We supply teaching equipment to schools and colleges, which ask us for a small robot car with a Raspberry Pi and a camera that can look around.
It is sold assembled; pupils write the programs and handle it every day.

1. Volume: 5,000 a year.
2. It carries a Raspberry Pi 3 Model B: 85 x 56 mm, four 2.75 mm holes on 58 x 49 mm, 40-way header at 2.54 mm pitch.
3. The camera uses that computer's 15-way, 1 mm ribbon port. It takes M12 x 0.5 lenses, focused by hand, and a filter of up to 10 g.
4. The camera turns at least 80 degrees to each side, and tilts at least 60 degrees down and 70 up.
5. With the camera in any position, the robot turns on the spot within a 150 mm circle and is no taller than 170 mm.
6. Mass: under 400 g.
7. It reaches 0.5 m/s on level indoor floors and tables, and keeps driving across taped edges and joints of 1 mm.
8. It follows a line of 19 mm dark tape, and notices obstacles ahead on the left and the right.
9. Supply: exchangeable lithium-ion cells, 7.4 V nominal, charged off the robot. It draws at most 9 W running and drives for at least 30 minutes. Cells put in backwards must do no harm.
10. Pupils lift it by the top of its body and set it down hard on one wheel. Three times its own weight must break nothing.
11. Cost aim: 55 euros for parts and assembly, without the computer.
12. We expect a maker of small electromechanical goods with its own assembly, machining, sheet metal and printing, and regular suppliers of castings, mouldings, rubber, extrusions, stampings, springs, turned parts, circuit boards and catalogue parts.

---

**What the numbers ask for**

At the 400 g limit the robot weighs 3.9 N, so rough handling means about 12 N on one wheel or one deck post. Driving needs little: 0.2 N of rolling drag at 5 %, and 0.4 N to accelerate at 1 m/s². The hard limits are the 150 mm circle and the cost.

**Round, with two wheels and two balls**

Four driven wheels would need four motors and would scrub sideways in every turn. Two driven wheels on a central axle turn on the spot. A single caster would leave the other end free to dip under braking, so there is a 12 mm steel ball at the front and at the rear.

The body is a 110 mm disc. A square of the same width would sweep 156 mm and miss the circle.

**Circuit boards as the chassis**

A moulded body with a board inside would need a large mould and still need the board. The cost aim decides against it: two 1.6 mm FR4 decks carry both the circuits and the load. The lower one holds motors, cells and floor sensors; the upper one holds the computer and the head.

The computer cannot lie beside the head on top. With its 56 mm width beside the head foot's 33 mm, and the pair centred, the pan axis would stand 28 mm off the middle. The lens reaches 67.7 mm from that axis, so it would sweep a 191 mm circle. The computer hangs under the upper deck instead, on 16 mm spacers that clear its 15.8 mm USB shells; the 0.2 mm between them is to be checked against the shells' tolerance.

The decks stand 39 mm apart. The screw heads under the computer then clear the cell contacts by 3.5 mm, which leaves a way for the ribbon between the decks.

**Wheels and motors**

The tyres are 43 mm across, or 135 mm a turn. A 30:1 N20 gearmotor runs at 600 rpm at 6 V. With duty held to 70 % of 7.4 V it gets 5.2 V and turns at about 520 rpm, or 1.17 m/s free. A 100:1 gearbox would give 180 rpm and 0.41 m/s even at 6 V, which is too slow.

Each wheel needs 0.3 N x 21.5 mm = 6.5 N mm, against 10 rated and 40 at stall. The set-down load of 12 N acts 13 mm outside the gearbox face. On the flatted 3 mm shaft (section modulus about 2.0 mm³) that gives 78 MPa, or 135 if the tyre lands on its outer edge, 22.5 mm out. C45 steel yields at about 340.

The motors lie flat on the lower deck under moulded brackets. The hub presses on the shaft with three crush ribs and needs no bearing of its own.

**Keeping the tyres on the floor**

Two balls and two wheels at fixed heights would lift a tyre on any uneven floor. Sprung casters cost more parts, so each ball simply rises 0.8 mm before it bears. The robot rests on its tyres and one ball, and the other ball can meet an edge of about 1.5 mm before a tyre lifts. The price is a rock of about two degrees.

The rear ball stands 49.4 mm behind the axle, so that its screw heads clear the cell holder.

**Cells and supply**

Two 14500 cells of 800 mAh hold 5.9 Wh, or 39 minutes at 9 W. An 18 mm cell would end within half a millimetre of the computer's screw heads and block the ribbon.

Protected cells vary in length. The contacts are hairpins of nickel-plated spring steel with their noses 48.2 mm apart when free, and the bays take cells from 49.2 to 53 mm. A P-channel FET blocks reversed cells. If all four drives stall, the cells give 3.0 A for a moment, which the fuses need not cut and which would leave a 3 A slide switch no margin. The switch therefore only works the gate of a second P-channel FET, rated 5 A, and carries under 1 mA itself. Behind that FET each deck has its own resettable fuse.

**The camera head**

Two SG90 servos bring gearing and position feedback at hobby prices. The pan servo points down. Its cross horn is screwed into the head foot, and its case turns with a two-part yoke clamped round it. The tilt servo sits behind the camera and tilts with it; its horn is fixed in the right yoke arm, and a pin carries the left side.

A 10 g filter 45 mm from the tilt axis needs 4.4 N mm. The tilting parts, about 24 g and taken at 20 mm, need 4.7. Together that is 9 N mm against 60 rated.

The lens has no thread for a filter, so a rubber sleeve pushed on its 15.5 mm rim holds one: round, 15 mm across and up to 2 mm thick, between the sleeve's lip and the rim. The bore is 15 mm when free. With rubber of 2 MPa and a friction of 0.5, that half millimetre of stretch grips with about 1 N, against 0.1 N for 10 g. The largest glass filter that fits, 353 mm³, weighs only about 0.9 g; one of 10 g is too large for the sleeve. The sleeve is 17.9 mm across on the lens and stands 3 mm ahead of the rim, which leaves 2.4 mm above the deck at 70 degrees down.

**Sensing the line**

Five reflective sensors look down at 14.3 mm pitch, closer than the tape is wide, so within their row the tape always covers the middle of at least one. Their faces are 8.4 mm above the floor. Two obstacle sensors look forward and 22 degrees outward.

**How the pieces are made**

- At 5,000 robots a year, moulds pay. Hubs, brackets, cell holder, foot, yoke halves, cradle and lens holder are ABS. Printing them would suit a trial batch but cost too much time per robot. Most of their deeper walls are drafted 0.6 degrees or more, and the bracket's open ends and the cradle's clips lean 3 degrees where the core shuts on the cavity.
- Caster cups and caps are moulded in acetal, which slides well on steel.
- Tyres and the filter holder are compression moulded in natural rubber.
- Standoffs, their nuts and the computer spacers are turned from one size of brass hexagon bar, 4.7 mm across flats.
- Contacts are stamped in a progressive die.
- Computer, lens, motors, servos, horns, balls, screws and connectors are bought.

**Ribbons and leads**

One 20-way ribbon joins the decks, with three cores for supply and three for return. The camera ribbon and both servo leads arch behind the head and drop through a 20 x 3.6 mm slot in the upper deck. The camera ribbon limits the tilt, so the controller stops it at 70 degrees down and 80 up.

**Assembly and service**

The lower deck is populated, then takes the cell holder, casters, motors, wheels and standoffs. The head is built separately: cradle on its pin, tilt servo from behind, pan servo between the yoke halves, then the camera snapped on, with the filter holder already on its lens. Head, upper deck and computer form one unit that comes off with four screws and one ribbon plug.

**Check against the brief**

- Computer and lens interfaces: met, except for the heavier filters. The tilt drive carries 10 g, but the sleeve takes glass filters only up to about 0.9 g. The buyer is to confirm the filter's size, which the brief leaves open; a larger one needs a larger holder before release, whose room above the deck and within the turning circle is to be worked out. The filter holder's grip is to be tested.
- Camera angles: 90 degrees to each side, 70 down and 80 up, against 80, 60 and 70; met by the rigid parts. Ribbon life is to be tested.
- Turning circle: with the lens about 23 degrees down, its rim reaches 67.7 mm from the pan axis, so about 135 mm, or 142 mm with the filter holder, against 150; met.
- Height: 149 mm at worst, with the lens about 67 degrees up, or 153 mm with the filter holder, against 170; met.
- Mass: estimated at 325 g; to be weighed.
- Speed: about 0.95 m/s under load by calculation, against 0.5; met.
- Edges of 1 mm: the tyres stay on the floor up to about 1.5 mm; climbing them is to be tested.
- Line and obstacles: sensor spacing suits the tape; sensing is to be tested, since rocking moves the line sensors by about 1.2 mm.
- Power: missed on paper. Through an 85 % converter the upper deck would take 8.1 W. A synchronous converter of 93 % feeds it instead and saves 0.7 W, which leaves 7.4 W. The lower deck's 5 V rail adds 2.0 W at its full 0.4 A: 9.4 W against 9, before that rail's converter loss and the motors. The colour lamps must be dimmed or cut in number until the sum, motors included, fits; then it is to be tested.
- Running time: 39 minutes at 9 W on nominal capacity, and still 30 at 11.8 W; to be tested together with the power.
- Reversed cells: blocked by the FET; to be tested.
- Handling: shaft and standoffs are lightly stressed (12 N on the 2.3 mm relief of one standoff is 3 MPa, and brass yields above 100); hub grip, gearbox bushes and decks are to be tested, and so is the yoke's clamp on the pan servo, in case pupils lift the robot by its head.
- Cost: not costed; parts and assembly are to be priced against the 55 euros before release. Boards as chassis, unsprung casters, hobby servos and motors without encoders serve it.

Weak spots that stay open:

- Changing cells, which every charge needs, means lifting off the upper deck, and the memory card is reached by pulling the ribbon plug. The buyer is to say whether that suits daily use; if not, the lower deck and the holder need a hatch, and the rear caster, which reaches under the cells, a new place.
- The power switch is underneath; if the buyer objects, it must move to the deck's edge.
- Tilt limits exist only in the controller, so a wrong program can pinch the ribbon. Yoke and cradle need fixed stops, which aren't in the model yet.
- The image sensor's land pattern must be taken from its data sheet before boards are ordered.

design.py (build123d, millimetres) builds the pieces and their assembly, and ends with product, the parts list, where each made piece names the folder of its shop programs. Its other words: bodies: what moves as one, the first standing still; joins: how the copies of a body hold; joints: a tree, each at 0 in the pose drawn; holds_by: the pair that keeps a setting, or hand, or load; stops: copies that meet at the end of a range; rolls: how it runs on the floor; cables: drawn only; order: each copy with the way it comes from, and how far; show: about six seconds of the product at work; comes_out: pulls right out; slack: loose by nature, but captive; along: threaded on before the wire is fixed; yearly: how many are made in a year; spec: the ratings, loads, sizes and flows of such a product; drives: what moves each axis; tools: tool points with their payload. Part 1 of 2:

FILE: design.py
"""AlphaBot2-Pi: a two-wheeled teaching robot with a pan-tilt camera. +x is forward, +y its left."""

import math

from build123d import *


UP = (Align.CENTER, Align.CENTER, Align.MIN)
DOWN = (Align.CENTER, Align.CENTER, Align.MAX)
DRAFT = 0.6  # of the mouldings, degrees
SLOPE = math.tan(math.radians(DRAFT))
SHUT_OFF = 3  # edges along which a mould's core shuts on its cavity, degrees
SHUT_SLOPE = math.tan(math.radians(SHUT_OFF))
ROOT_R = 0.4  # inside corners of mouldings
PITCH = 2.54  # pin headers
PIN_D, PIN_HOLE, PIN_TAIL = 0.7, 1.0, 2.9
POST_W, POST_GRIP = 0.64, 0.62  # a header's square post, and the contact that grips it
M2_CLEAR, M25_CLEAR, M3_CLEAR = 2.2, 2.7, 3.2
PILOT_D = 1.6  # for 2 mm tapping screws
LEAD_IN = 0.4


def grid(columns, rows, step_x=PITCH, step_y=PITCH):
    """Centred places, column by column."""
    return [((i - (columns - 1) / 2) * step_x, (j - (rows - 1) / 2) * step_y) for i in range(columns) for j in range(rows)]


# Wheels
TYRE_D, TYRE_W, TRACK = 43, 19, 86
TYRE_WALL, TYRE_SHOULDER = 2.8, 4.5
TYRE_GRIP = 1  # the beads are drawn free, and stretched by this over the hub
GROOVES, GROOVE_W, GROOVE_DEPTH, GROOVE_SLANT = 20, 1.5, 1.1, 12
HUB_D, HUB_W, HUB_WALL = 27.5, 16, 1.5
HUB_BAND_D, HUB_BAND_W = 29.5, 11  # keeps the tyre's beads apart
HUB_BOSS_D, HUB_BOSS_L, HUB_RIBS, HUB_RIB_T, HUB_RIB_H = 6.6, 19.5, 6, 1.3, 11
HUB_SLIT_W, HUB_SLIT_R, HUB_SLIT_DEPTH = 0.6, 7.2, 0.5  # a groove, not cut through
HUB_PLAY, HUB_GRIP, CRUSH_R = 0.02, 0.2, 0.3  # three crush ribs grip the shaft, and its flat drives
HUB_DRAFT, HUB_ROOT_R = 1, HUB_WALL / 2
WHEEL_POSE = 10
AXLE_Z = TYRE_D / 2

# N20 gearmotor and its bracket
MOTOR_W, MOTOR_H, GEARBOX_L, CAN_L = 12, 10, 9, 15
GEAR_PLATE_T, GEAR_PLATES = 0.8, (0, 5.2, 8.2)
SHAFT_D, SHAFT_FLAT, SHAFT_L = 3, 2.5, 9.3
MOTOR_FACE_Y, TERMINAL_X = 30, 3.5
HUB_SEAT_Z = MOTOR_FACE_Y + SHAFT_L - TRACK / 2
BRACKET_L, BRACKET_WALL, BRACKET_PLAY = 11.5, 1.5, 0.1
BRACKET_FOOT_L = 12.4  # its open ends lean in from here
BRACKET_GAP = 0.15  # under its feet, so that the screws draw it onto the motor
BRACKET_ROOM_H = MOTOR_H - BRACKET_GAP
BRACKET_SCREW_X, BRACKET_EAR_H, BRACKET_NUT_Z = 10, 4.2, 1.6
BRACKET_Y = MOTOR_FACE_Y - BRACKET_L / 2
BRACKET_SCREWS = grid(2, 2, 2 * BRACKET_SCREW_X, 2 * BRACKET_Y)

# Decks
DECK_D, PCB_T = 110, 1.6
CUTOUT_L, CUTOUT_Y, CUTOUT_R = 51, 30.5, 3
STANDOFF_L, STANDOFF_AF, STANDOFF_NUT_L = 39, 4.7, 4.5
STUD_L, RELIEF_D, RELIEF_W, TAP_DEPTH, DRILL_DEPTH = 6, 2.3, 1, 6.5, 9
STANDOFF_CHAMFER = 0.4
STANDOFFS = grid(2, 2, 58, 85)
LOWER_TOP = AXLE_Z - MOTOR_H / 2
LOWER_Z = LOWER_TOP - PCB_T
UPPER_Z = LOWER_TOP + STANDOFF_L
DECK_TOP = UPPER_Z + PCB_T
SLOT_X, SLOT_L, SLOT_W = -33.5, 20, 3.6

# Ball casters
BALL_D, CUP_D, CUP_PLAY, CUP_LIP_Z = 12, 15.4, 0.2, -3
CUP_TOP = LOWER_Z - BALL_D / 2
CUP_SCREW_Y, CUP_BOSS_D, CUP_BOSS_H = 8, 4.6, 6
CUP_SLOTS, CUP_SLOT_W = 4, 2.8  # at the rim; they narrow downward
CAP_T, CAP_PAD_D = 1.5, 3
CAP_EARS_L, CAP_EAR_W = 13.4, 3  # the deck clamps the cap's ears into the cup
CAP_FLAT_Y = 5.4  # a flat on its rim keeps the gate's stub off the cup
BALL_LIFT = 0.8  # a ball rises this far before it bears, so that the tyres keep the weight
CASTER_XS = (45, -49.4)
CASTER_SCREWS = [(x, s * CUP_SCREW_Y) for x in CASTER_XS for s in (1, -1)]

# Two 14500 cells in their holder; a bay takes every length from 49.2 (IEC R6) to 53 (protected)
CELL_D, CELL_L, CELL_STEP = 14, 52, 15.5  # with their protection discs
HOLDER_X, HOLDER_W, HOLDER_L, HOLDER_H = -30.7, 32.7, 59, 15.5
HOLDER_WALL, HOLDER_END = 1.2, 1.6
HOLDER_ROOT_R = HOLDER_WALL / 2
HOLDER_SIDE_H, HOLDER_SIDE_L = 4, 28  # the low sides let a finger under a cell
HOLDER_SCREWS = grid(1, 2, step_y=18)  # between the cells
SILL_T, SILL_Z = 1.1, 7  # the wall under each end's window backs a contact up to the height of its nose
CELL_Z = HOLDER_WALL + CELL_D / 2
CATCH_X, CATCH_Y, CATCH_Z, CATCH_L = (CELL_STEP + CELL_D) / 2 - 0.8, 19.5, CELL_Z + 3.4, 5  # snap over the cells
CATCH_W, CATCH_LAP = 1.2, 0.2  # a catch's underside, and how far the window under it reaches past it at least
DIVIDER_L, DIVIDER_TOP = 10, 12  # keeps each cell under its catches
MARK_L, MARK_W, MARK_DEPTH, MARK_Y = 5, 1, 0.2, 19  # plus and minus in the floor
CONTACT_T, CONTACT_W, CONTACT_TOP = 0.2, 7, 16
CONTACT_PIN_W, CONTACT_HOLE, CONTACT_R, CONTACT_CROWN = 1.2, 1.5, 0.8, 0.3
CONTACT_LEG, CONTACT_TIP, CONTACT_TIP_ANGLE = 7.6, 2.2, 25
CONTACT_FREE_GAP = 48.2  # between two noses without a cell: each presses on the shortest cell, and springs back from the longest
CONTACT_Y = HOLDER_L / 2 - SILL_T - CONTACT_T / 2
CONTACT_FOLD = 2 * CONTACT_R + 1.5 * CONTACT_T + CONTACT_CROWN
CONTACT_LEAN, CONTACT_FREE_LEAN = [math.degrees(math.asin((CONTACT_Y - CONTACT_FOLD - gap / 2) / CONTACT_LEG)) for gap in (CELL_L, CONTACT_FREE_GAP)]
CONTACTS = grid(2, 2, CELL_STEP, 2 * CONTACT_Y)

# Raspberry Pi 3 Model B; its own sizes count from the corner at the card slot and the power socket
PI_L, PI_W, PI_T, PI_REAR = 85, 56, 1.4, -39
PI_HOLES = [(x + 32.5, y + PI_W / 2) for x, y in grid(2, 2, 58, 49)]
PI_HEADER, PI_CAMERA = (32.5, 52.5), (45, 11.5)
PI_PORT_X, PI_USB_YS, PI_LAN_Y = 87, (29, 47), 10.25
SPACER_L = 16
PI_TOP = UPPER_Z - SPACER_L
HEADER_BASE = 2.5
SPACERS = [(PI_REAR + x, y - PI_W / 2) for x, y in PI_HOLES]

# Parts on the decks: their pins, and their places (x, y, angle, side), side 1 on top and -1 underneath
BOX_PINS, GPIO_PINS, SERVO_PINS = grid(10, 2), grid(20, 2), grid(6, 1)
MOTOR_PINS, SONAR_PINS, SWITCH_PINS = grid(2, 1, 2), grid(4, 1, 2), grid(3, 1, 4.7)
BUZZER_PINS, JOYSTICK_PINS = grid(2, 1, 4), grid(2, 3, 8.4, 1.8)
RECEIVER_PINS = grid(3, 1)[::-1]  # output, ground and supply, from the left as one faces its lens
OBSTACLE_EYES = 4.2
LINE_PINS = grid(2, 2)  # the emitter's two legs, then the detector's
OBSTACLE_PINS = [(x, y) for y, x in grid(2, 2, OBSTACLE_EYES)]  # likewise
USB_LEGS = [(s * x, y) for x, y in ((3.5, -0.6), (2.6, 2.2)) for s in (1, -1)]  # of the shell, soldered through the deck
SWITCH_HOLE, SWITCH_TRAVEL = 1.5, 3
LOWER_BOX = (22.5, 0, 90, 1)
MOTOR_SOCKETS = [(12, y, 90, 1) for y in (9, -9)]
SONAR_SOCKET = (29.6, 0, 90, 1)  # low and keyed, for the lead of an ultrasonic module on the head
POWER_SWITCH = (-10.5, 0, 90, -1)
LINE_SENSORS = [(34.5, y, 90, -1) for _, y in grid(1, 5, step_y=14.3)]
OBSTACLE_SENSORS = [(44.5, s * 21.8, s * 22, 1) for s in (1, -1)]
UPPER_BOX = (-46, 0, 90, -1)
GPIO_SOCKET = (PI_REAR + PI_HEADER[0], PI_HEADER[1] - PI_W / 2, 0, -1)
SERVO_HEADER = (22.3, 0, -90, -1)
JOYSTICK = (-22.3, -34, 45, 1)
BUZZER = (-21, 37.5, 0, 1)
RECEIVER = (-44.5, 22.5, 90, 1)
USB_SOCKET = (-47.8, -22.5, -65, 1)
BOX_FLOOR, PLUG_LEVELS, PLUG_W = 2.4, (11, 14.8), 6.1
MOTOR_PLUG_TOP, SERVO_PLUG_L = 7.8, 14

# SG90 servo: the origin is on the output axis, at the bottom of the case
SERVO_L, SERVO_W, SERVO_H = 22.2, 11.8, 31
SERVO_CASE_H, SERVO_BOSS_H = 23, 27.4
LUG_Z, LUG_T, LUG_L, LUG_PITCH = 16, 2.5, 32.2, 27.8
SERVO_MID = (SERVO_W - SERVO_L) / 2
LUG_HOLES = [SERVO_MID - LUG_PITCH / 2, SERVO_MID + LUG_PITCH / 2]
SPLINE_D, SPLINE_ROOT_D, SPLINE_TEETH = 4.8, 4.4, 21
HORN_HUB_D, HORN_HUB_H, HORN_T, HORN_TIP_D, HORN_L = 7.2, 4.6, 1.5, 4, 12.6
HORN_RECESS, HORN_WEB = 0.8, 1.6  # from its outer face to the screw's seat, and to the end of the spline
HORN_HOLES = [4.5 + 2.1 * k for k in range(5)]
HORN_SCREWS = HORN_HOLES[1::2]
HORN_PILOT, HORN_CLEAR = 1.1, 1.6
CROSS_L, CROSS_W, CROSS_SCREW_R = 19, 4, 6.6  # trimmed to fit the foot
LEAD_Z = 2.5  # where the lead leaves the case
CASE_SCREWS = [(SERVO_MID + x, y) for x, y in grid(2, 2, SERVO_L - 3, SERVO_W - 3)]
CASE_SCREW_D, CASE_SCREW_H = 1.8, 0.7

# Head foot: the origin is on the pan axis, on the deck
PAN_X = -2
FOOT_L, FOOT_W, FOOT_T, FOOT_R, FOOT_MID = 37, 33, 3, 3, -4.7
FOOT_SCREWS = [(x + FOOT_MID, y) for x, y in grid(2, 2, FOOT_L - 2 * FOOT_R, FOOT_W - 2 * FOOT_R)]
FOOT_BOSS_D, FOOT_BOSS_H, FOOT_WALL, FOOT_SINK = 23.5, 12.5, 1.7, 1
FOOT_FLOOR, ACCESS_D = 5.4, 5  # the cross horn's seat, and the way to its centre screw
PAN_SERVO_Z = FOOT_FLOOR + HORN_WEB + SERVO_H

# Yoke: the same origin as the foot
TILT_X, TILT_Z, TILT_POSE = 20.5, 45, 2
TILT_DOWN, TILT_UP = 70, 80  # from level, of the servo's 180 degrees; beyond them the head would crease or pinch the camera ribbon
BAND_REAR, BAND_FRONT, BAND_H, BAND_WALL, BAND_GAP = -21.5, 14, 9, 1.7, 0.5
BAND_Z = PAN_SERVO_Z - LUG_Z
BAND_TOP = BAND_Z + BAND_H
BAND_STEP, BAND_BEVEL = 1.5, (2.2, 1.6)  # the band is set in under the side plates, and bevelled along its rear edge
YOKE_RIGHT, YOKE_LEFT, YOKE_T = 17, 15.4, 2
ARM_R, ARM_KNEE_X, ARM_BLEND = 4.8, 5, 2
YOKE_WINDOW = [(-7, 31.6), (9.5, 31.6), (9.5, 41), (3.5, 41)]
YOKE_SCREWS, YOKE_DOWELS = [[(x, BAND_Z + z) for x in (-19.1, 11.4)] for z in (5.3, 2.2)]
DOWEL_D, DOWEL_L, DOWEL_PLAY = 2, 4.5, 0.08  # they engage before the tilt servo's spline does
DOWEL_STOP = 0.15  # they bottom after this much more squeeze, which spares the servo's case
YOKE_DIMPLES = [(-10.3, 26.5), (4.2, 26.5)]
YOKE_SQUEEZE = 0.02
SEAT_L, SEAT_RIB_W = 23.2, 0.9  # takes SG90 cases from 22.2 to 23 long between crush ribs
PIVOT_D, PIVOT_PLAY = 4, 0.25
TILT_SERVO_Y = 12.8
HORN_FACE_Y = TILT_SERVO_Y - SERVO_H - HORN_WEB

# Tilt cradle: the origin is on the tilt axis
PLATE_X, PLATE_T, PLATE_W, PLATE_TOP, PLATE_R = 6, 1.8, 35, 29, 7
TONGUE_W, TONGUE_Z, SHOULDER_Z = 25, -12, -5
LIP_W, LIP_H, LIP_T, LIP_ZS = 18, 3.4, 1.5, (-2.5, 26.8)
CLIP_W, CLIP_T, CLIP_END, HOOK, WINDOW_W = 15, 1.55, 19.4, 0.6, 2.6
CLIP_ROOT_W = 15.8  # at the plate's back; a clip narrows from there, and is CLIP_W wide halfway out
POST_T, POST_H, POST_REAR = 5.7, 4.8, -2.8
EAR_Y, EAR_R = 15.7, 4.5
LENS_Z, CAMERA_X = 11.5, 16
HOOK_X, HOOK_RAKE = CAMERA_X + PCB_T - 0.1, 0.3  # drawn free: the board holds each clip 0.17 aside, and the rake presses it home
CAMERA_RESTS = grid(2, 2, 20.4, CLIP_W - 2)  # behind the camera board
CAMERA_PEGS, CAMERA_RIBS = CAMERA_RESTS[::3], CAMERA_RESTS[1:3]
PEG_POST_D, PEG_HOLE, PEG_PLAY = 3.2, 2, 0.08  # two pegs locate the board

# Camera: the origin is the middle of the board's back
CAMERA_W, CAMERA_NOTCH = 32, 0.45  # the notches take the clips
CLIP_Y = CAMERA_W / 2 - CAMERA_NOTCH + 0.05
CAMERA_HOLES = grid(2, 2, 28, 28)
MOUNT_W, MOUNT_H, MOUNT_WALL, MOUNT_EAR_D = 16, 9.2, 1.4, 4
MOUNT_SCREWS = grid(2, 1, 20)
TUBE_D, TUBE_TOP, LOCK_Z, LOCK_L = 14.4, 17.2, 14.6, 4
LOCK_BOSS_D, LOCK_THREAD_L = 3.6, 3.2  # a boss long enough for a thread in plastic
LENS_THREAD, LENS_PITCH = 12, 0.5  # S-mount, M12 x 0.5
LENS_D, LENS_REAR, LENS_NECK, LENS_FRONT = 15.5, 9.5, 18.2, 25.7
FILTER_D, FILTER_T = 15, 2  # the largest filter that the sleeve on the lens's rim takes
SLEEVE_D, SLEEVE_REAR, SLEEVE_LIP_T, SLEEVE_VIEW_D = 17.5, 20.2, 1, 13  # drawn free: its bore is the filter's, and the rim stretches it
RIBBON_SOCKET_Y, RIBBON_SOCKET_W, RIBBON_SOCKET_H = -13, 5.6, 2.5
RIBBON_TABS = [(x, -0.6) for x, _ in grid(2, 1, 20.4)]  # hold the socket down


def seat(place, top):
    """The frame of a part on the deck whose upper face is at z = top."""
    x, y, angle, side = place
    return Pos(x, y, top if side > 0 else top - PCB_T) * Rot(0, 0, angle) * Rot(0 if side > 0 else 180, 0, 0)


def pads(place, pins):
    """Where a part's pins meet its deck."""
    return [tuple((seat(place, 0) * Pos(x, y)).position)[:2] for x, y in pins]


def across(y):
    """A sketch plane at that y, with x and z as its axes; its normal is -y."""
    return Plane.XZ.offset(-y)


def wedge(base, width, height):
    """A long block on that plane. Its two flanks stand width apart along the plane's x, and lean in by the shut-off angle."""
    with BuildPart() as block:
        with BuildSketch(base * Plane.XZ.location):
            Trapezoid(width, height, 90 - SHUT_OFF, align=(Align.CENTER, Align.MIN))
        extrude(amount=DECK_D / 2, both=True)
    return block.part


# ---------------------------------------------------------------- boards

def make_lower_deck():
    with BuildPart() as deck:
        with BuildSketch():
            Circle(DECK_D / 2)
            with Locations((0, CUTOUT_Y + DECK_D / 4), (0, -CUTOUT_Y - DECK_D / 4)):
                RectangleRounded(CUTOUT_L, DECK_D / 2, CUTOUT_R, mode=Mode.SUBTRACT)
        extrude(amount=PCB_T)
        with Locations(*STANDOFFS):
            Hole(M3_CLEAR / 2)
        with Locations(*BRACKET_SCREWS, *CASTER_SCREWS, *[(HOLDER_X + x, y) for x, y in HOLDER_SCREWS]):
            Hole(M2_CLEAR / 2)
        with Locations(*[(HOLDER_X + x, y) for x, y in CONTACTS]):
            Hole(CONTACT_HOLE / 2)
        with Locations(*pads(POWER_SWITCH, SWITCH_PINS)):
            Hole(SWITCH_HOLE / 2)
        with Locations(*pads(LOWER_BOX, BOX_PINS), *pads(SONAR_SOCKET, SONAR_PINS),
                       *[p for place in MOTOR_SOCKETS for p in pads(place, MOTOR_PINS)],
                       *[p for place in LINE_SENSORS for p in pads(place, LINE_PINS)],
                       *[p for place in OBSTACLE_SENSORS for p in pads(place, OBSTACLE_PINS)]):
            Hole(PIN_HOLE / 2)
    return deck.part


def make_upper_deck():
    with BuildPart() as deck:
        with BuildSketch():
            Circle(DECK_D / 2)
            with Locations((SLOT_X, 0)):
                SlotOverall(SLOT_L, SLOT_W, rotation=90, mode=Mode.SUBTRACT)
        extrude(amount=PCB_T)
        with Locations(*STANDOFFS):
            Hole(M3_CLEAR / 2)
        with Locations(*SPACERS):
            Hole(M25_CLEAR / 2)
        with Locations(*[(PAN_X + x, y) for x, y in FOOT_SCREWS]):
            Hole(M2_CLEAR / 2)
        with Locations((PAN_X, 0)):  # the driver's way to the pan horn's centre screw
            Hole(ACCESS_D / 2)
        with Locations(*pads(UPPER_BOX, BOX_PINS), *pads(GPIO_SOCKET, GPIO_PINS), *pads(SERVO_HEADER, SERVO_PINS),
                       *pads(BUZZER, BUZZER_PINS), *pads(RECEIVER, RECEIVER_PINS), *pads(USB_SOCKET, USB_LEGS)):
            Hole(PIN_HOLE / 2)
    return deck.part


def make_camera_board():
    with BuildPart() as board:
        with BuildSketch():
            RectangleRounded(CAMERA_W, CAMERA_W, 1)
            with Locations(*grid(2, 1, CAMERA_W - 2 * CAMERA_NOTCH + 4)):
                RectangleRounded(4, CLIP_W + 1, 0.5, mode=Mode.SUBTRACT)
        extrude(amount=PCB_T)
        with Locations(*CAMERA_HOLES, *MOUNT_SCREWS):
            Hole(M2_CLEAR / 2)
        with Locations(*CAMERA_PEGS):
            Hole(PEG_HOLE / 2)
    return board.part


# ---------------------------------------------------------------- turned brass

def hexagon_post(af, length):
    """Hexagon bar from z = 0 with its corners chamfered at both ends."""
    corner = af / math.sqrt(3)
    with BuildPart() as post:
        with BuildSketch():
            RegularPolygon(corner, 6)
        extrude(amount=length)
        with BuildSketch(Plane.XZ):
            Polygon((0, 0), (af / 2 - 0.05, 0), (af / 2 - 0.05 + 2 * STANDOFF_CHAMFER, 2 * STANDOFF_CHAMFER),
                    (af / 2 - 0.05 + 2 * STANDOFF_CHAMFER, length - 2 * STANDOFF_CHAMFER), (af / 2 - 0.05, length), (0, length), align=None)
        revolve(axis=Axis.Z, mode=Mode.INTERSECT)
    return post.part


def make_deck_standoff():
    with BuildPart() as standoff:
        add(hexagon_post(STANDOFF_AF, STANDOFF_L))
        with BuildSketch(Plane.XZ):  # M3 stud with its relief
            Polygon((0, 0), (0, -STUD_L), (1.5 - STANDOFF_CHAMFER, -STUD_L), (1.5, STANDOFF_CHAMFER - STUD_L),
                    (1.5, -RELIEF_W), (RELIEF_D / 2, -RELIEF_W), (RELIEF_D / 2, 0), align=None)
        revolve(axis=Axis.Z)
        with Locations((0, 0, STANDOFF_L)):  # M3 tapped hole
            Hole(1.5, TAP_DEPTH)
            Hole(1.25, DRILL_DEPTH)
    return standoff.part


def make_standoff_nut():
    with BuildPart() as nut:
        add(hexagon_post(STANDOFF_AF, STANDOFF_NUT_L))
        Hole(1.5)  # M3
    return nut.part


def make_computer_spacer():
    with BuildPart() as spacer:
        add(hexagon_post(STANDOFF_AF, SPACER_L))
        Hole(1.025)
        with Locations(Pos(0, 0, SPACER_L), Rot(180, 0, 0)):  # M2.5 from both ends
            Hole(1.25, TAP_DEPTH)
    return spacer.part


# ---------------------------------------------------------------- wheel drive

def d_section(diameter, flat):
    """The N20's D-shaft, its flat toward +x."""
    with BuildSketch() as section:
        Circle(diameter / 2)
        with Locations((flat - diameter / 2, 0)):
            Rectangle(diameter, diameter, align=(Align.MIN, Align.CENTER), mode=Mode.SUBTRACT)
    return section.sketch


def make_wheel_hub():
    """The axis is z, the outer face toward +z."""
    half, band, rim, boss = HUB_W / 2, HUB_BAND_W / 2, HUB_D / 2, HUB_BOSS_D / 2
    web, end, slope = half - HUB_WALL, half - HUB_BOSS_L, math.tan(math.radians(HUB_DRAFT))
    with BuildPart() as rib:
        with BuildSketch(Plane.YZ.offset(boss - 0.6)):
            Polygon((HUB_RIB_T / 2, web + 0.5), (-HUB_RIB_T / 2, web + 0.5), (HUB_RIB_H * slope - HUB_RIB_T / 2, web - HUB_RIB_H),
                    (HUB_RIB_T / 2 - HUB_RIB_H * slope, web - HUB_RIB_H), align=None)
        extrude(amount=rim - boss)
    with BuildPart() as hub:
        with BuildSketch(Plane.XZ):
            Polygon((0, half), (0, end), (boss - (web - end) * slope, end), (boss, web),
                    (rim - HUB_WALL, web), (rim - HUB_WALL + (web + half) * slope, -half), (rim - 0.4, -half), (rim, 0.4 - half), (rim, -band),
                    (HUB_BAND_D / 2 - 2 * band * slope, 0.6 - band), (HUB_BAND_D / 2, 0), (HUB_BAND_D / 2 - 2 * band * slope, band - 0.6),
                    (rim, band), (rim, half - 0.5), (rim - 0.5, half), align=None)
        revolve(axis=Axis.Z)
        with PolarLocations(0, HUB_RIBS, start_angle=30):
            add(rib.part)
        flanks = hub.faces().filter_by(GeomType.PLANE).filter_by_position(Axis.Z, web - HUB_RIB_H + 1, web + 0.1)
        corners = flanks.edges().filter_by_position(Axis.Z, web - HUB_RIB_H + 1, web + 0.1)
        fillet(corners, HUB_ROOT_R)  # all round the six pockets between web, rim, boss and ribs
        with BuildSketch(Plane.XY.offset(end)):  # seat of the N20's D-shaft, with a shoulder
            add(d_section(SHAFT_D + HUB_PLAY, SHAFT_FLAT + HUB_PLAY))
            with PolarLocations((SHAFT_D - HUB_GRIP) / 2 + CRUSH_R, 3, start_angle=60):
                Circle(CRUSH_R, mode=Mode.SUBTRACT)
        extrude(amount=HUB_SEAT_Z - end, mode=Mode.SUBTRACT)
        with BuildSketch(Plane.XY.offset(HUB_SEAT_Z)):
            add(d_section(SHAFT_D - 0.3, SHAFT_FLAT - 0.3))
        extrude(amount=half - HUB_SEAT_Z, taper=DRAFT, mode=Mode.SUBTRACT)
        with Locations((0, 0, end)):
            Cone(SHAFT_D / 2 + 0.4, 0.9, 1, align=UP, mode=Mode.SUBTRACT)
        with Locations((0, 0, half)):
            Box(HUB_SLIT_R, HUB_SLIT_W, HUB_SLIT_DEPTH, align=(Align.MIN, Align.CENTER, Align.MAX), mode=Mode.SUBTRACT)
    return hub.part


def tyre_room():
    """Half the section of the tyre's hollow, and of its bore."""
    crown, side, bead = TYRE_D / 2 - TYRE_WALL, TYRE_W / 2 - TYRE_WALL, (HUB_D - TYRE_GRIP) / 2
    with BuildSketch(Plane.XZ) as room:
        Polygon((0, -HUB_BAND_W / 2), (bead, -HUB_BAND_W / 2), (bead + 2, -side), (crown, -side),
                (crown, side), (bead + 2, side), (bead, HUB_BAND_W / 2), (0, HUB_BAND_W / 2), align=None)
        fillet(room.vertices().group_by(Axis.X)[-1], TYRE_SHOULDER - TYRE_WALL + 0.4)
    return room.sketch


def make_tyre():
    crown, half, bead = TYRE_D / 2, TYRE_W / 2, (HUB_D - TYRE_GRIP) / 2
    floor = crown - GROOVE_DEPTH
    with BuildPart() as groove:
        with BuildSketch(Plane.XZ):
            Polygon((floor, 0.3), (crown + 1, 0.3), (crown + 1, half + 1), (crown - 3.4, half + 1), (crown - 3.4, half - 0.8),
                    (floor - 0.9, half - 2.3), (floor - 0.1, half - 4.5), align=None)
        extrude(amount=GROOVE_W / 2, both=True)
    slanted = groove.part.rotate(Axis((0, 0, half / 2), (1, 0, 0)), GROOVE_SLANT)
    with BuildPart() as tyre:
        with BuildSketch(Plane.XZ) as section:
            side = [(bead, half - 2.4), (HUB_D / 2, half - 1.2), (HUB_D / 2 + 1.2, half), (crown, half)]
            Polygon(*[(x, -z) for x, z in side], *side[::-1], align=None)
            fillet(section.vertices().group_by(Axis.X)[-1], TYRE_SHOULDER)
        revolve(axis=Axis.Z)
        revolve(tyre_room(), Axis.Z, mode=Mode.SUBTRACT)
        with PolarLocations(0, GROOVES):
            add(slanted, mode=Mode.SUBTRACT)
        with PolarLocations(0, GROOVES, start_angle=180 / GROOVES):
            add(mirror(slanted, Plane.XY, mode=Mode.PRIVATE), mode=Mode.SUBTRACT)
    return tyre.part


def make_gearbox():
    """The shaft points along +z from the front face; the gears are plain discs."""
    with BuildPart() as gearbox:
        with BuildSketch(*[Plane.XY.offset(-z) for z in GEAR_PLATES]):
            RectangleRounded(MOTOR_W, MOTOR_H, 0.6)
        extrude(amount=-GEAR_PLATE_T)
        with Locations((3.7, 3), (-3.7, -3)):  # posts
            Cylinder(1.1, GEARBOX_L, align=DOWN)
        for x, y, radius, z, width in ((2.6, -2, 2.4, -6.4, 1), (-2.6, 2, 2.4, -3.9, 1), (2.6, -2, 1, -1, 4), (-2.6, 2, 1, -6.2, 1.8)):
            with Locations((x, y, z)):
                Cylinder(radius, width, align=DOWN)
            with Locations((x, y)):
                Cylinder(0.5, GEARBOX_L, align=DOWN)
        Cylinder(1.95, 0.6, align=UP)  # output bush
        with Locations((0, 0, -GEAR_PLATES[1] - GEAR_PLATE_T)):
            Cylinder(SHAFT_D / 2 + 0.03, GEARBOX_L, align=UP, mode=Mode.SUBTRACT)
        with Locations(*grid(2, 1, 9)):  # M1.6
            Hole(0.8, GEAR_PLATE_T)
    return gearbox.part


def make_motor_can():
    with BuildPart() as can:
        with BuildSketch(Plane.XY.offset(-GEARBOX_L)):
            Circle(MOTOR_W / 2)
            Rectangle(MOTOR_W, MOTOR_H, mode=Mode.INTERSECT)
        extrude(amount=-CAN_L)
        with Locations((0, 0, -GEARBOX_L - CAN_L)):
            Cylinder(2.5, 1.2, align=DOWN)
            with Locations(*grid(2, 1, 2 * TERMINAL_X)):
                Box(0.3, 1.5, 1.5, align=DOWN)
    return can.part


def make_motor_shaft():
    with BuildPart() as shaft:
        with Locations((0, 0, -GEAR_PLATES[1] - GEAR_PLATE_T)):
            Cylinder(SHAFT_D / 2, GEAR_PLATES[1] + GEAR_PLATE_T + 1.2, align=UP)
        extrude(d_section(SHAFT_D, SHAFT_FLAT), SHAFT_L)
        chamfer(shaft.edges().group_by(Axis.Z)[-1], 0.2)
        with Locations((0, 0, -GEAR_PLATE_T - 0.05)):  # output gear
            Cylinder(2.2, 1.6, align=DOWN)
    return shaft.part


def make_motor_bracket():
    """It stands on z = 0 with the motor along y and the gearbox's face at its +y end."""
    room = MOTOR_W + 2 * BRACKET_PLAY
    with BuildPart() as bracket:
        with BuildSketch():
            Rectangle(room + 2 * BRACKET_WALL + 0.4, BRACKET_FOOT_L + 1)
        extrude(amount=BRACKET_ROOM_H + BRACKET_WALL, taper=DRAFT)
        add(bracket_ends(), mode=Mode.INTERSECT)
        fillet(bracket.edges().filter_by(Axis.Y).group_by(Axis.Z)[-1], 1.2)
        with BuildSketch():
            SlotCenterToCenter(2 * BRACKET_SCREW_X, 7)
        extrude(amount=BRACKET_EAR_H, taper=DRAFT)
        extrude(bracket_room(), BRACKET_ROOM_H, taper=DRAFT, mode=Mode.SUBTRACT)
        with BuildSketch(Plane.XY.offset(BRACKET_NUT_Z)):
            with Locations(*grid(2, 1, 2 * BRACKET_SCREW_X)):
                RegularPolygon(2.03, 6, major_radius=False, rotation=30)
        extrude(amount=BRACKET_EAR_H, mode=Mode.SUBTRACT)
        with Locations(*grid(2, 1, 2 * BRACKET_SCREW_X)):
            Hole(M2_CLEAR / 2)
    return bracket.part


def bracket_ends():
    """What lies between the bracket's two open ends."""
    return wedge(Plane.XY.rotated((0, 0, 90)), BRACKET_FOOT_L, MOTOR_H + 2 * BRACKET_WALL)


def bracket_room():
    """The motor's way through the bracket, with a rib on each side between two of the gearbox's plates."""
    room = MOTOR_W + 2 * (BRACKET_PLAY + MOTOR_H * SLOPE)
    gap = GEAR_PLATES[1] - GEAR_PLATE_T
    with BuildSketch() as way:
        Rectangle(room, BRACKET_FOOT_L + 1)
        with Locations(*[(s * room / 2, BRACKET_L / 2 - GEAR_PLATE_T - gap / 2) for s in (1, -1)]):
            Rectangle(1.4, gap - 0.3, mode=Mode.SUBTRACT)
    return way.sketch


# ---------------------------------------------------------------- casters

def cup_room():
    """Half the section of the ball's room; the origin is the ball's centre."""
    radius = BALL_D / 2 + CUP_PLAY
    mouth = math.sqrt(radius ** 2 - (CUP_LIP_Z + 0.5) ** 2)
    with BuildSketch(Plane.XZ) as room:
        with BuildLine():
            Polyline((radius, 0), (radius + CUP_TOP * SLOPE, CUP_TOP), (0, CUP_TOP), (0, CUP_LIP_Z), (mouth, CUP_LIP_Z), (mouth, CUP_LIP_Z + 0.5))
            RadiusArc((mouth, CUP_LIP_Z + 0.5), (radius, 0), -radius)
        make_face()
    return room.sketch


def cap_seat():
    """The two pockets in the cup's rim."""
    with BuildPart() as pockets:
        with BuildSketch(Plane.XY.offset(CUP_TOP)):
            Circle(CAP_EARS_L / 2 + 0.05)
            Rectangle(CUP_D, CAP_EAR_W + 0.2, mode=Mode.INTERSECT)
        extrude(amount=-CAP_T)
    return pockets.part


def cup_slots():
    """The openings in the cup's wall, as deep as its bosses."""
    with BuildPart() as slots:
        with BuildSketch(Plane.XY.offset(CUP_TOP)):
            with PolarLocations(CUP_D / 2 - 1, CUP_SLOTS, start_angle=45):
                Rectangle(3, CUP_SLOT_W)
        extrude(amount=-CUP_BOSS_H, taper=SHUT_OFF)
    return slots.part


def make_caster_cup():
    with BuildPart() as cup:
        with BuildSketch(Plane.XY.offset(CUP_TOP)):
            Circle(CUP_D / 2)
        extrude(amount=CUP_LIP_Z - CUP_TOP, taper=DRAFT)
        fillet(cup.edges().group_by(Axis.Z)[0], 0.8)
        with BuildSketch(Plane.XY.offset(CUP_TOP)):
            SlotCenterToCenter(2 * CUP_SCREW_Y, CUP_BOSS_D, rotation=90)
        extrude(amount=-CUP_BOSS_H, taper=DRAFT)
        revolve(cup_room(), Axis.Z, mode=Mode.SUBTRACT)
        add([cap_seat(), cup_slots()], mode=Mode.SUBTRACT)
        with Locations(*[(x, y, CUP_TOP) for x, y in grid(1, 2, step_y=2 * CUP_SCREW_Y)]):
            Hole(PILOT_D / 2, CUP_BOSS_H - 1)
    return cup.part


def make_caster_cap():
    """The ball bears on its pad; it lies against the deck at z = 0."""
    with BuildPart() as cap:
        Cylinder(BALL_D / 2 + CUP_PLAY, CAP_T, align=DOWN)
        chamfer(cap.edges().group_by(Axis.Z)[0], 0.3)
        split(bisect_by=across(CAP_FLAT_Y))
        with BuildSketch():
            Circle(CAP_EARS_L / 2)
            Rectangle(CUP_D, CAP_EAR_W, mode=Mode.INTERSECT)
        extrude(amount=-CAP_T)
        with Locations((0, 0, -CAP_T)):
            Cone(CAP_PAD_D / 2 - 0.3, CAP_PAD_D / 2, CUP_TOP - BALL_D / 2 - CAP_T - BALL_LIFT, align=DOWN)
    return cap.part


def make_caster_ball():
    with BuildPart() as ball:
        Sphere(BALL_D / 2)
    return ball.part


# ---------------------------------------------------------------- supply

def catch_windows():
    """The openings in the holder's floor under its four catches; their three free sides lean by the shut-off angle."""
    with BuildPart() as window:
        for z, depth in ((0, CATCH_Z), (CATCH_Z, 0)):
            lap = CATCH_LAP + depth * SHUT_SLOPE
            with BuildSketch(Plane.XY.offset(z)):
                with Locations((CATCH_X - lap, 0)):
                    Rectangle(lap + CATCH_W + depth * SLOPE, CATCH_L + 2 * lap, align=(Align.MIN, Align.CENTER))
        loft(ruled=True)
    with BuildPart() as windows:
        with Locations(*[Pos(0, y) * Rot(0, 0, angle) for y in (CATCH_Y, -CATCH_Y) for angle in (0, 180)]):
            add(window.part)
    return windows.part


def make_cell_holder():
    inner_w, inner_l = HOLDER_W - 2 * HOLDER_WALL - 0.3, HOLDER_L - 2 * HOLDER_END
    with BuildPart() as holder:
        with BuildSketch():
            RectangleRounded(HOLDER_W, HOLDER_L, 1)
        extrude(amount=HOLDER_H, taper=DRAFT)
        with BuildSketch(Plane.XY.offset(HOLDER_WALL)):
            Rectangle(inner_w, inner_l)
        extrude(amount=HOLDER_H, taper=-DRAFT, mode=Mode.SUBTRACT)
        fillet(holder.edges(Select.LAST).filter_by_position(Axis.Z, 0, HOLDER_H - 1), HOLDER_ROOT_R)  # round the floor and up the corners
        for z, width, length in ((HOLDER_WALL, CONTACT_W + 0.2, HOLDER_L - 2 * SILL_T), (SILL_Z, CONTACT_W + 0.8, HOLDER_L + 2)):
            with BuildSketch(Plane.XY.offset(z)):  # a seat for each contact, and the window above it
                with Locations(*grid(2, 1, CELL_STEP)):
                    Rectangle(width, length)
            extrude(amount=HOLDER_H, taper=-DRAFT, mode=Mode.SUBTRACT)
        with BuildSketch(across(HOLDER_L)):  # notches between the bays
            with Locations((0, 9)):
                Trapezoid(2.1, HOLDER_H, 89, rotation=180, align=(Align.CENTER, Align.MAX))
        extrude(amount=2 * HOLDER_L, mode=Mode.SUBTRACT)
        with BuildSketch(Plane.XY.offset(HOLDER_WALL)):
            with Locations(*grid(1, 2, step_y=2 * CATCH_Y)):
                Rectangle(HOLDER_WALL, DIVIDER_L)
        extrude(amount=DIVIDER_TOP - HOLDER_WALL, taper=DRAFT)
        floor = holder.faces().filter_by(Axis.Z).filter_by_position(Axis.Z, HOLDER_WALL - 0.1, HOLDER_WALL + 0.1)[0]
        fillet(floor.inner_wires().edges(), ROOT_R)
        with BuildSketch(Plane.YZ.offset(-HOLDER_W)):  # finger room in the long sides
            low = HOLDER_SIDE_L / 2
            Polygon((-low, HOLDER_SIDE_H), (low, HOLDER_SIDE_H), (low + 2.4, HOLDER_H + 1), (-low - 2.4, HOLDER_H + 1), align=None)
        extrude(amount=2 * HOLDER_W, mode=Mode.SUBTRACT)
        with BuildSketch(Plane.XY.offset(HOLDER_WALL)):
            with Locations(*grid(2, 2, CELL_STEP, 2 * MARK_Y)):
                Rectangle(MARK_L, MARK_W)
            with Locations((-CELL_STEP / 2, MARK_Y), (CELL_STEP / 2, -MARK_Y)):
                Rectangle(MARK_W, MARK_L)
        extrude(amount=-MARK_DEPTH, mode=Mode.SUBTRACT)
        with Locations(*[(x, y, HOLDER_WALL) for x, y in HOLDER_SCREWS]):
            Hole(M2_CLEAR / 2)
        with BuildSketch(across(CATCH_Y), across(-CATCH_Y)):
            Polygon((CATCH_X, CATCH_Z), (CATCH_X + 1.4, CATCH_Z), (CATCH_X + 1.4, CATCH_Z + 3.4), (CATCH_X, CATCH_Z + 0.6), align=None)
            mirror(about=Plane.YZ)
        extrude(amount=CATCH_L / 2, both=True)
        add(catch_windows(), mode=Mode.SUBTRACT)
        with Locations(*CONTACTS):
            Cylinder(CONTACT_PIN_W / 2, HOLDER_WALL, align=UP, mode=Mode.SUBTRACT)
    return holder.part


def make_cell_contact():
    """A hairpin leaf on a solder pin, as the cell presses it; it stands on the holder's floor and folds over toward +y."""
    mid_r = CONTACT_R + CONTACT_T / 2
    with BuildPart() as contact:
        with BuildSketch(Plane.YZ):
            with BuildLine():
                back = Line((0, -PIN_TAIL), (0, CONTACT_TOP - CONTACT_R - CONTACT_T))
                rise = JernArc(back @ 1, back % 1, mid_r, -90)
                crown = PolarLine(rise @ 1, CONTACT_CROWN, 0)
                fall = JernArc(crown @ 1, crown % 1, mid_r, CONTACT_LEAN - 90)
                leg = PolarLine(fall @ 1, CONTACT_LEG, CONTACT_LEAN - 90)
                nose = JernArc(leg @ 1, leg % 1, mid_r, -CONTACT_LEAN - CONTACT_TIP_ANGLE)
                PolarLine(nose @ 1, CONTACT_TIP, -90 - CONTACT_TIP_ANGLE)
            trace(line_width=CONTACT_T)
        extrude(amount=CONTACT_W / 2, both=True)
        with Locations(*[(x, 0, HOLDER_WALL) for x, _ in grid(2, 1, CONTACT_W + CONTACT_PIN_W)]):
            Box(CONTACT_W, 1, HOLDER_WALL + PIN_TAIL, align=DOWN, mode=Mode.SUBTRACT)
    return contact.part


def make_cell():
    """14500; its plus button is toward +z."""
    with BuildPart() as cell:
        with Locations((0, 0, -CELL_L / 2)):
            Cylinder(CELL_D / 2, CELL_L - 1, align=UP)
        chamfer(cell.edges().filter_by(GeomType.CIRCLE), 0.4)
        Cylinder(2.7, CELL_L / 2, align=UP)
    return cell.part


# ---------------------------------------------------------------- head

def cross_outline(play=0.0):
    with BuildSketch() as cross:
        Circle(HORN_HUB_D / 2 + play)
        Rectangle(CROSS_L + 2 * play, CROSS_W + 2 * play)
        Rectangle(CROSS_W + 2 * play, CROSS_L + 2 * play)
    return cross.sketch


def arm_outline(play=0.0):
    """The single-arm horn, along +x."""
    hub, tip = HORN_HUB_D / 2 + play, HORN_TIP_D / 2 + play
    sine = (hub - tip) / HORN_L
    cosine = math.sqrt(1 - sine ** 2)
    with BuildSketch() as arm:
        with BuildLine():
            side = Line((hub * sine, hub * cosine), (HORN_L + tip * sine, tip * cosine))
            other = Line((hub * sine, -hub * cosine), (HORN_L + tip * sine, -tip * cosine))
            ThreePointArc(side @ 1, (HORN_L + tip, 0), other @ 1)
            ThreePointArc(side @ 0, (-hub, 0), other @ 0)
        make_face()
    return arm.sketch


def make_head_foot():
    bore = FOOT_BOSS_D / 2 - FOOT_WALL - 0.1
    with BuildPart() as foot:
        with BuildSketch():
            with Locations((FOOT_MID, 0)):
                RectangleRounded(FOOT_L, FOOT_W, FOOT_R)
        extrude(amount=FOOT_T, taper=DRAFT)
        fillet(foot.edges().group_by(Axis.Z)[-1], 0.4)
        with BuildSketch(Plane.XY.offset(FOOT_T)):
            Circle(FOOT_BOSS_D / 2)
        extrude(amount=FOOT_BOSS_H - FOOT_T, taper=DRAFT)
        fillet(foot.edges().filter_by(GeomType.CIRCLE).filter_by_position(Axis.Z, FOOT_T - 0.1, FOOT_T + 0.1).sort_by(SortBy.RADIUS)[-1], ROOT_R)
        with BuildSketch(Plane.XY.offset(FOOT_FLOOR + HORN_T)):
            Circle(bore)
        extrude(amount=FOOT_BOSS_H, taper=-DRAFT, mode=Mode.SUBTRACT)
        with BuildSketch(Plane.XY.offset(FOOT_FLOOR)):  # the horn's recess, between four corner ribs
            Circle(bore)
            add(cross_outline(0.1 + 1.1), mode=Mode.SUBTRACT)
            add(cross_outline(0.1))
            Circle(bore, mode=Mode.INTERSECT)
        extrude(amount=HORN_T, mode=Mode.SUBTRACT)
        with BuildSketch():  # cored out underneath
            with Locations((FOOT_MID, 0)):
                RectangleRounded(FOOT_L - 2 * FOOT_WALL, FOOT_W - 2 * FOOT_WALL, 1)
            with Locations(*FOOT_SCREWS):
                Circle(FOOT_R + 0.4, mode=Mode.SUBTRACT)
        extrude(amount=FOOT_T - FOOT_WALL, mode=Mode.SUBTRACT)
        with BuildSketch():
            Circle(bore)
        extrude(amount=FOOT_FLOOR - FOOT_WALL, taper=DRAFT, mode=Mode.SUBTRACT)
        with Locations(*[(x, y, FOOT_T) for x, y in FOOT_SCREWS]):
            CounterBoreHole(M2_CLEAR / 2, 2.1, FOOT_SINK)
        Hole(ACCESS_D / 2)
        with PolarLocations(CROSS_SCREW_R, 4):
            Hole(HORN_CLEAR / 2)
    return foot.part


def yoke_side():
    """The outline of a yoke's side plate, in x and z."""
    top, under, low = TILT_Z + ARM_R, TILT_Z - ARM_R, BAND_TOP - BAND_WALL
    with BuildSketch() as side:
        with BuildLine():
            Polyline((TILT_X, top), (ARM_KNEE_X, top), (BAND_REAR, BAND_TOP), (BAND_REAR, low), (BAND_FRONT, low), (BAND_FRONT, under), (TILT_X, under))
            ThreePointArc((TILT_X, under), (TILT_X + ARM_R, TILT_Z), (TILT_X, top))
        make_face()
        fillet(side.vertices().sort_by_distance((BAND_FRONT, under))[0], ARM_BLEND)
        fillet(side.vertices().group_by(Axis.Y)[-1].sort_by(Axis.X)[0], 3)
        with BuildSketch(mode=Mode.SUBTRACT) as window:
            Polygon(*YOKE_WINDOW, align=None)
            fillet(window.vertices(), 0.8)
    return side.sketch


def band_outline():
    with BuildSketch() as band:
        Polygon((BAND_REAR, BAND_Z), (BAND_FRONT, BAND_Z), (BAND_FRONT, BAND_TOP), (BAND_REAR + BAND_BEVEL[0], BAND_TOP),
                (BAND_REAR, BAND_TOP - BAND_BEVEL[1]), align=None)
        fillet(band.vertices().group_by(Axis.Y)[0], 1.5)
    return band.sketch


def yoke_half(side, width):
    """A side plate, and half of the band that clamps the pan servo; side is 1 on the left, -1 on the right."""
    inner, middle = width - YOKE_T, BAND_Z + BAND_H / 2
    with BuildPart() as half:
        with BuildSketch(across(side * inner)):
            add(yoke_side())
        extrude(amount=-side * YOKE_T)
        with BuildSketch(across(side * inner)) as band:
            add(band_outline())
        extrude(amount=side * (inner - BAND_GAP / 2), taper=DRAFT)
        extrude(band.sketch, side * (BAND_STEP - YOKE_T))
        with BuildSketch(across(side * (width - BAND_STEP - BAND_WALL))):  # cored out between the two screw blocks
            with Locations(((YOKE_SCREWS[0][0] + YOKE_SCREWS[1][0]) / 2, middle)):
                Rectangle(YOKE_SCREWS[1][0] - YOKE_SCREWS[0][0] - 5.2, BAND_H - 2 * BAND_WALL)
        extrude(amount=side * inner, taper=-DRAFT, mode=Mode.SUBTRACT)
        with BuildSketch(across(side * (SERVO_W / 2 - YOKE_SQUEEZE))):  # the servo's seat
            with Locations((SERVO_MID, middle)):
                Rectangle(SEAT_L, BAND_H + 2)
        extrude(amount=side * SERVO_W / 2, taper=-DRAFT, mode=Mode.SUBTRACT)
    return half.part


def seat_rib():
    """A crush rib along z that stands out toward -x, with a ramp at its upper end."""
    height, length = (SEAT_L - SERVO_L) / 2 + YOKE_SQUEEZE, SERVO_W / 2 - BAND_GAP
    with BuildPart() as rib:
        with BuildSketch():
            Polygon((0.2, -SEAT_RIB_W / 2), (0.2, SEAT_RIB_W / 2), (-height, 0.15), (-height, -0.15), align=None)
        extrude(amount=length)
        with BuildSketch(Plane.XZ):
            Polygon((-height - 0.1, length - 2), (0.2, length), (-height - 0.1, length), align=None)
        extrude(amount=SEAT_RIB_W, both=True, mode=Mode.SUBTRACT)
    return rib.part


def make_right_yoke():
    seat_y, depth = HORN_FACE_Y + HORN_T, YOKE_RIGHT - YOKE_T - 1.5
    on_axis = Pos(TILT_X, TILT_Z) * Rot(0, 0, 180)
    with BuildPart() as yoke:
        add(yoke_half(-1, YOKE_RIGHT))
        with BuildSketch(across(-YOKE_RIGHT)):  # rimmed pad for the tilt horn
            add(on_axis * arm_outline(ARM_R - HORN_HUB_D / 2 - 0.2))
        extrude(amount=-YOKE_RIGHT - HORN_FACE_Y, taper=2 * DRAFT)
        with BuildSketch(across(seat_y)):
            add(on_axis * arm_outline(0.1))
        extrude(amount=HORN_T, taper=-2 * DRAFT, mode=Mode.SUBTRACT)
        with Locations(across(YOKE_T - YOKE_RIGHT).location):
            with Locations((TILT_X, TILT_Z)):
                Cone(HORN_HUB_D / 2 + 0.03, HORN_HUB_D / 2 + 0.1, YOKE_T - YOKE_RIGHT - seat_y, align=UP, mode=Mode.SUBTRACT)
            with Locations(*[(TILT_X - r, TILT_Z) for r in HORN_SCREWS]):
                Hole(HORN_CLEAR / 2)
                Cylinder(1.45, 1.3, align=UP, mode=Mode.SUBTRACT)
        with Locations(across(0).location):
            with Locations(*YOKE_SCREWS):
                Cone(PILOT_D / 2 + 0.04, PILOT_D / 2 + 0.04 - depth * SLOPE, depth, align=UP, mode=Mode.SUBTRACT)
        with Locations(across(-BAND_GAP / 2).location):
            with Locations(*YOKE_DOWELS):
                bore = (DOWEL_D + DOWEL_PLAY) / 2
                Cylinder(bore, DOWEL_L - BAND_GAP + DOWEL_STOP, align=UP, mode=Mode.SUBTRACT)
                Cone(bore + 0.3, bore, 0.3, align=UP, mode=Mode.SUBTRACT)
        with Locations(across(BAND_STEP - YOKE_RIGHT).location):
            with Locations(*YOKE_DIMPLES):
                Hole(0.8, 0.4)
    return yoke.part


def make_left_yoke():
    rib = seat_rib()
    with BuildPart() as yoke:
        add(yoke_half(1, YOKE_LEFT))
        with Locations(across(YOKE_LEFT).location):
            with Locations((TILT_X, TILT_Z)):  # the cradle's pivot
                Cylinder(PIVOT_D / 2, PLATE_W / 2 - YOKE_LEFT + 0.3, align=DOWN)
        chamfer(yoke.edges().group_by(Axis.Y)[-1], 0.3)
        with Locations(across(BAND_GAP / 2).location):
            with Locations(*YOKE_DOWELS):
                Cylinder(DOWEL_D / 2, DOWEL_L, align=UP)
        chamfer(yoke.edges().group_by(Axis.Y)[0], LEAD_IN)
        with Locations(across(SERVO_W / 2).location * Pos(SERVO_MID, BAND_Z + BAND_H / 2)):
            with Locations(*[Pos(x, z) * Rot(0, 0, 180 * (x < 0)) for x, z in grid(2, 2, SEAT_L, BAND_H - BAND_WALL)]):
                add(rib)
        with Locations(across(YOKE_LEFT - BAND_STEP).location):
            with Locations(*YOKE_SCREWS):
                Cone(M2_CLEAR / 2, M2_CLEAR / 2 + YOKE_LEFT * SLOPE, YOKE_LEFT, align=UP, mode=Mode.SUBTRACT)
    return yoke.part


def clip_edges():
    """What lies between the clips' upper and lower edges."""
    return wedge(Plane((PLATE_X, 0, LENS_Z), x_dir=(0, 0, 1), z_dir=(1, 0, 0)), CLIP_ROOT_W, CLIP_END)


def clip_window(side):
    """The opening in the cradle's plate under a hook, up to the hook's face; its ends are flush with the clip's edges."""
    tip = HOOK_X + HOOK_RAKE
    points = [(PLATE_X, CLIP_Y + (HOOK_X - PLATE_X) * SLOPE), (HOOK_X, CLIP_Y), (tip, CLIP_Y - HOOK - 0.05),
              (tip, CLIP_Y - WINDOW_W + (tip - PLATE_X) * SHUT_SLOPE), (PLATE_X, CLIP_Y - WINDOW_W)]
    with BuildPart() as window:
        with BuildSketch(Plane.XY.offset(LENS_Z)):
            Polygon(*[(x, side * y) for x, y in points[::side]], align=None)
        extrude(amount=CLIP_W, both=True)
        add(clip_edges(), mode=Mode.INTERSECT)
    return window.part

def make_tilt_cradle():
    front, ramp_x = PLATE_X + PLATE_T, HOOK_X + HOOK_RAKE + 0.2
    post_y = TILT_SERVO_Y - LUG_Z
    with BuildPart() as cradle:
        with BuildSketch(Plane.YZ.offset(PLATE_X)) as plate:
            with Locations((0, SHOULDER_Z)):
                Rectangle(PLATE_W, PLATE_TOP - SHOULDER_Z, align=(Align.CENTER, Align.MIN))
                Rectangle(TONGUE_W, SHOULDER_Z - TONGUE_Z, align=(Align.CENTER, Align.MAX))
            fillet(plate.vertices().group_by(Axis.Y)[-1], PLATE_R)
            fillet(plate.vertices().group_by(Axis.Y)[0], 4)
        extrude(amount=PLATE_T)
        with BuildSketch(Plane.YZ.offset(front)):  # lips
            with Locations(*[(0, z) for z in LIP_ZS]):
                Rectangle(LIP_W, LIP_T)
        extrude(amount=LIP_H, taper=DRAFT)
        with BuildSketch(Plane.YZ.offset(front)):  # two ribs and two posts behind the camera board
            with Locations(*[(y, LENS_Z + z) for y, z in CAMERA_RIBS]):
                Rectangle(3, 1.5)
            with Locations(*[(y, LENS_Z + z) for y, z in CAMERA_PEGS]):
                Circle(PEG_POST_D / 2)
        extrude(amount=CAMERA_X - front, taper=DRAFT)
        with BuildSketch(Plane.YZ.offset(CAMERA_X)):
            with Locations(*[(y, LENS_Z + z) for y, z in CAMERA_PEGS]):
                Circle((PEG_HOLE - PEG_PLAY) / 2)
        extrude(amount=PCB_T + LEAD_IN)
        chamfer(cradle.edges().group_by(Axis.X)[-1], LEAD_IN)
        with BuildSketch(Plane.YZ.offset(front)):  # clips
            with Locations(*[(y, LENS_Z) for y, _ in grid(2, 1, 2 * CLIP_Y + CLIP_T - HOOK)]):
                Rectangle(CLIP_T + HOOK + 0.24, CLIP_ROOT_W)
        add(extrude(amount=CLIP_END - front, taper=DRAFT, mode=Mode.PRIVATE) & clip_edges())
        add([clip_window(side) for side in (1, -1)], mode=Mode.SUBTRACT)
        with BuildSketch(Plane.XY.offset(LENS_Z)):  # the hooks' lead-in
            Polygon((ramp_x, CLIP_Y - HOOK - 0.1), (ramp_x, HOOK + 0.1 - CLIP_Y), (CLIP_END, -CLIP_Y - 0.3), (CLIP_END, CLIP_Y + 0.3), align=None)
        extrude(amount=CLIP_W, both=True, mode=Mode.SUBTRACT)
        with BuildSketch(Plane.YZ.offset(PLATE_X)):  # posts for the servo's lugs
            with Locations(*[(post_y + POST_T / 2 - 0.06, -z) for z in LUG_HOLES]):
                Rectangle(POST_T, POST_H)
        extrude(amount=POST_REAR - PLATE_X, taper=DRAFT)
        chamfer(cradle.edges().group_by(Axis.X)[0], LEAD_IN)
        gusset_z = POST_H / 2 - LUG_HOLES[0] - 0.3
        with BuildSketch(across(post_y + 1.3)):
            Polygon((-1.5, gusset_z), (PLATE_X, gusset_z), (PLATE_X, PLATE_TOP - 1.5), align=None)
        gusset = extrude(amount=1, both=True, mode=Mode.PRIVATE)
        with BuildSketch(Plane.YZ.offset(PLATE_X)):
            with Locations((post_y + 1.3, gusset_z)):
                Rectangle(1.5, 20)
        add(extrude(amount=-10, taper=DRAFT, mode=Mode.PRIVATE) & gusset)
        with BuildSketch(across(EAR_Y)):  # ear for the yoke's pivot
            with BuildLine():
                rise = (EAR_R * math.cos(math.radians(135)), EAR_R * math.sin(math.radians(135)))
                Polyline((0, -EAR_R), (PLATE_X, SHOULDER_Z), (PLATE_X, rise[1] + PLATE_X - rise[0]), rise)
                ThreePointArc(rise, (-EAR_R, 0), (0, -EAR_R))
            make_face()
        ear = extrude(amount=EAR_Y - PLATE_W / 2, mode=Mode.PRIVATE)
        with BuildSketch(Plane.YZ.offset(PLATE_X)):
            with Locations(((EAR_Y + PLATE_W / 2) / 2 + 0.01, 0)):
                Rectangle(PLATE_W / 2 - EAR_Y - 0.06, 40)
        add(extrude(amount=-12, taper=DRAFT, mode=Mode.PRIVATE) & ear)
        with Locations(across(PLATE_W / 2).location):
            Hole((PIVOT_D + PIVOT_PLAY) / 2, 3)
        with Locations(across(post_y).location):
            with Locations(*[(0, -z) for z in LUG_HOLES]):
                Hole(PILOT_D / 2, POST_T + 1)
    return cradle.part


def lens_holder_body():
    """Without its two threads; it stands on the camera board at z = 0."""
    with BuildPart() as holder:
        with BuildSketch():
            RectangleRounded(MOUNT_W, MOUNT_W, 0.6)
            SlotCenterToCenter(2 * MOUNT_SCREWS[1][0], MOUNT_EAR_D)
        extrude(amount=MOUNT_H, taper=DRAFT)
        with BuildSketch(Plane.XY.offset(MOUNT_H)):
            Circle(TUBE_D / 2 + 0.04)
        extrude(amount=TUBE_TOP - MOUNT_H, taper=DRAFT)
        with BuildSketch(across(LENS_THREAD / 2)):
            with Locations((0, LOCK_Z)):
                Circle(LOCK_BOSS_D / 2)
        extrude(amount=-LOCK_THREAD_L, taper=2 * DRAFT)
        with BuildSketch():
            Rectangle(MOUNT_W - 2 * MOUNT_WALL, MOUNT_W - 2 * MOUNT_WALL)
        extrude(amount=MOUNT_H - MOUNT_WALL, taper=DRAFT, mode=Mode.SUBTRACT)
        with Locations(*MOUNT_SCREWS):
            Cylinder(PILOT_D / 2, MOUNT_H - MOUNT_WALL, align=UP, mode=Mode.SUBTRACT)
    return holder.part


def make_lens_holder():
    with BuildPart() as holder:
        add(lens_holder_body())
        Hole(LENS_THREAD / 2)
        with Locations(across(LENS_THREAD / 2 - 1).location):  # M1.6 for the lock screw
            with Locations((0, LOCK_Z)):
                Cylinder(0.8, LOCK_THREAD_L + 1, align=DOWN, mode=Mode.SUBTRACT)
    return holder.part


def make_lens():
    rim = LENS_D / 2
    with BuildPart() as lens:
        with BuildSketch(Plane.XZ):
            Polygon((0, LENS_REAR), (LENS_THREAD / 2 - 0.3, LENS_REAR), (LENS_THREAD / 2, LENS_REAR + 0.3), (LENS_THREAD / 2, LENS_NECK),
                    (rim - 0.7, LENS_NECK), (rim, LENS_NECK + 0.7), (rim, LENS_FRONT - 0.5), (rim - 0.5, LENS_FRONT),
                    (rim - 1.3, LENS_FRONT), (4, LENS_FRONT - 1.8), (4.5, LENS_FRONT - 2), (4.5, LENS_FRONT - 3), (0, LENS_FRONT - 3), align=None)
        revolve(axis=Axis.Z)
    return lens.part


def make_lens_glass():
    with BuildPart() as glass:
        with BuildSketch(Plane.XZ):
            with BuildLine():
                Polyline((0, LENS_FRONT - 0.9), (0, LENS_FRONT - 3), (4.5, LENS_FRONT - 3), (4.5, LENS_FRONT - 2), (4, LENS_FRONT - 1.8))
                TangentArc((0, LENS_FRONT - 0.9), (4, LENS_FRONT - 1.8), tangent=(1, 0))
            make_face()
        revolve(axis=Axis.Z)
    return glass.part


def make_filter_holder():
    """A rubber sleeve on the lens's rim; the filter lies between its lip and the rim."""
    bore, outer, view = FILTER_D / 2, SLEEVE_D / 2, SLEEVE_VIEW_D / 2
    lip = LENS_FRONT + FILTER_T
    with BuildPart() as sleeve:
        with BuildSketch(Plane.XZ):
            Polygon((bore + LEAD_IN, SLEEVE_REAR), (outer, SLEEVE_REAR), (outer, lip + SLEEVE_LIP_T), (view, lip + SLEEVE_LIP_T),
                    (view, lip), (bore, lip), (bore, SLEEVE_REAR + LEAD_IN), align=None)
        revolve(axis=Axis.Z)
    return sleeve.part


# ---------------------------------------------------------------- servos and horns, bought

def spline():
    with BuildSketch() as teeth:
        angles = [math.pi * k / SPLINE_TEETH for k in range(2 * SPLINE_TEETH)]
        radii = [SPLINE_D / 2, SPLINE_ROOT_D / 2] * SPLINE_TEETH
        Polygon(*[(r * math.cos(a), r * math.sin(a)) for r, a in zip(radii, angles)], align=None)
    return teeth.sketch
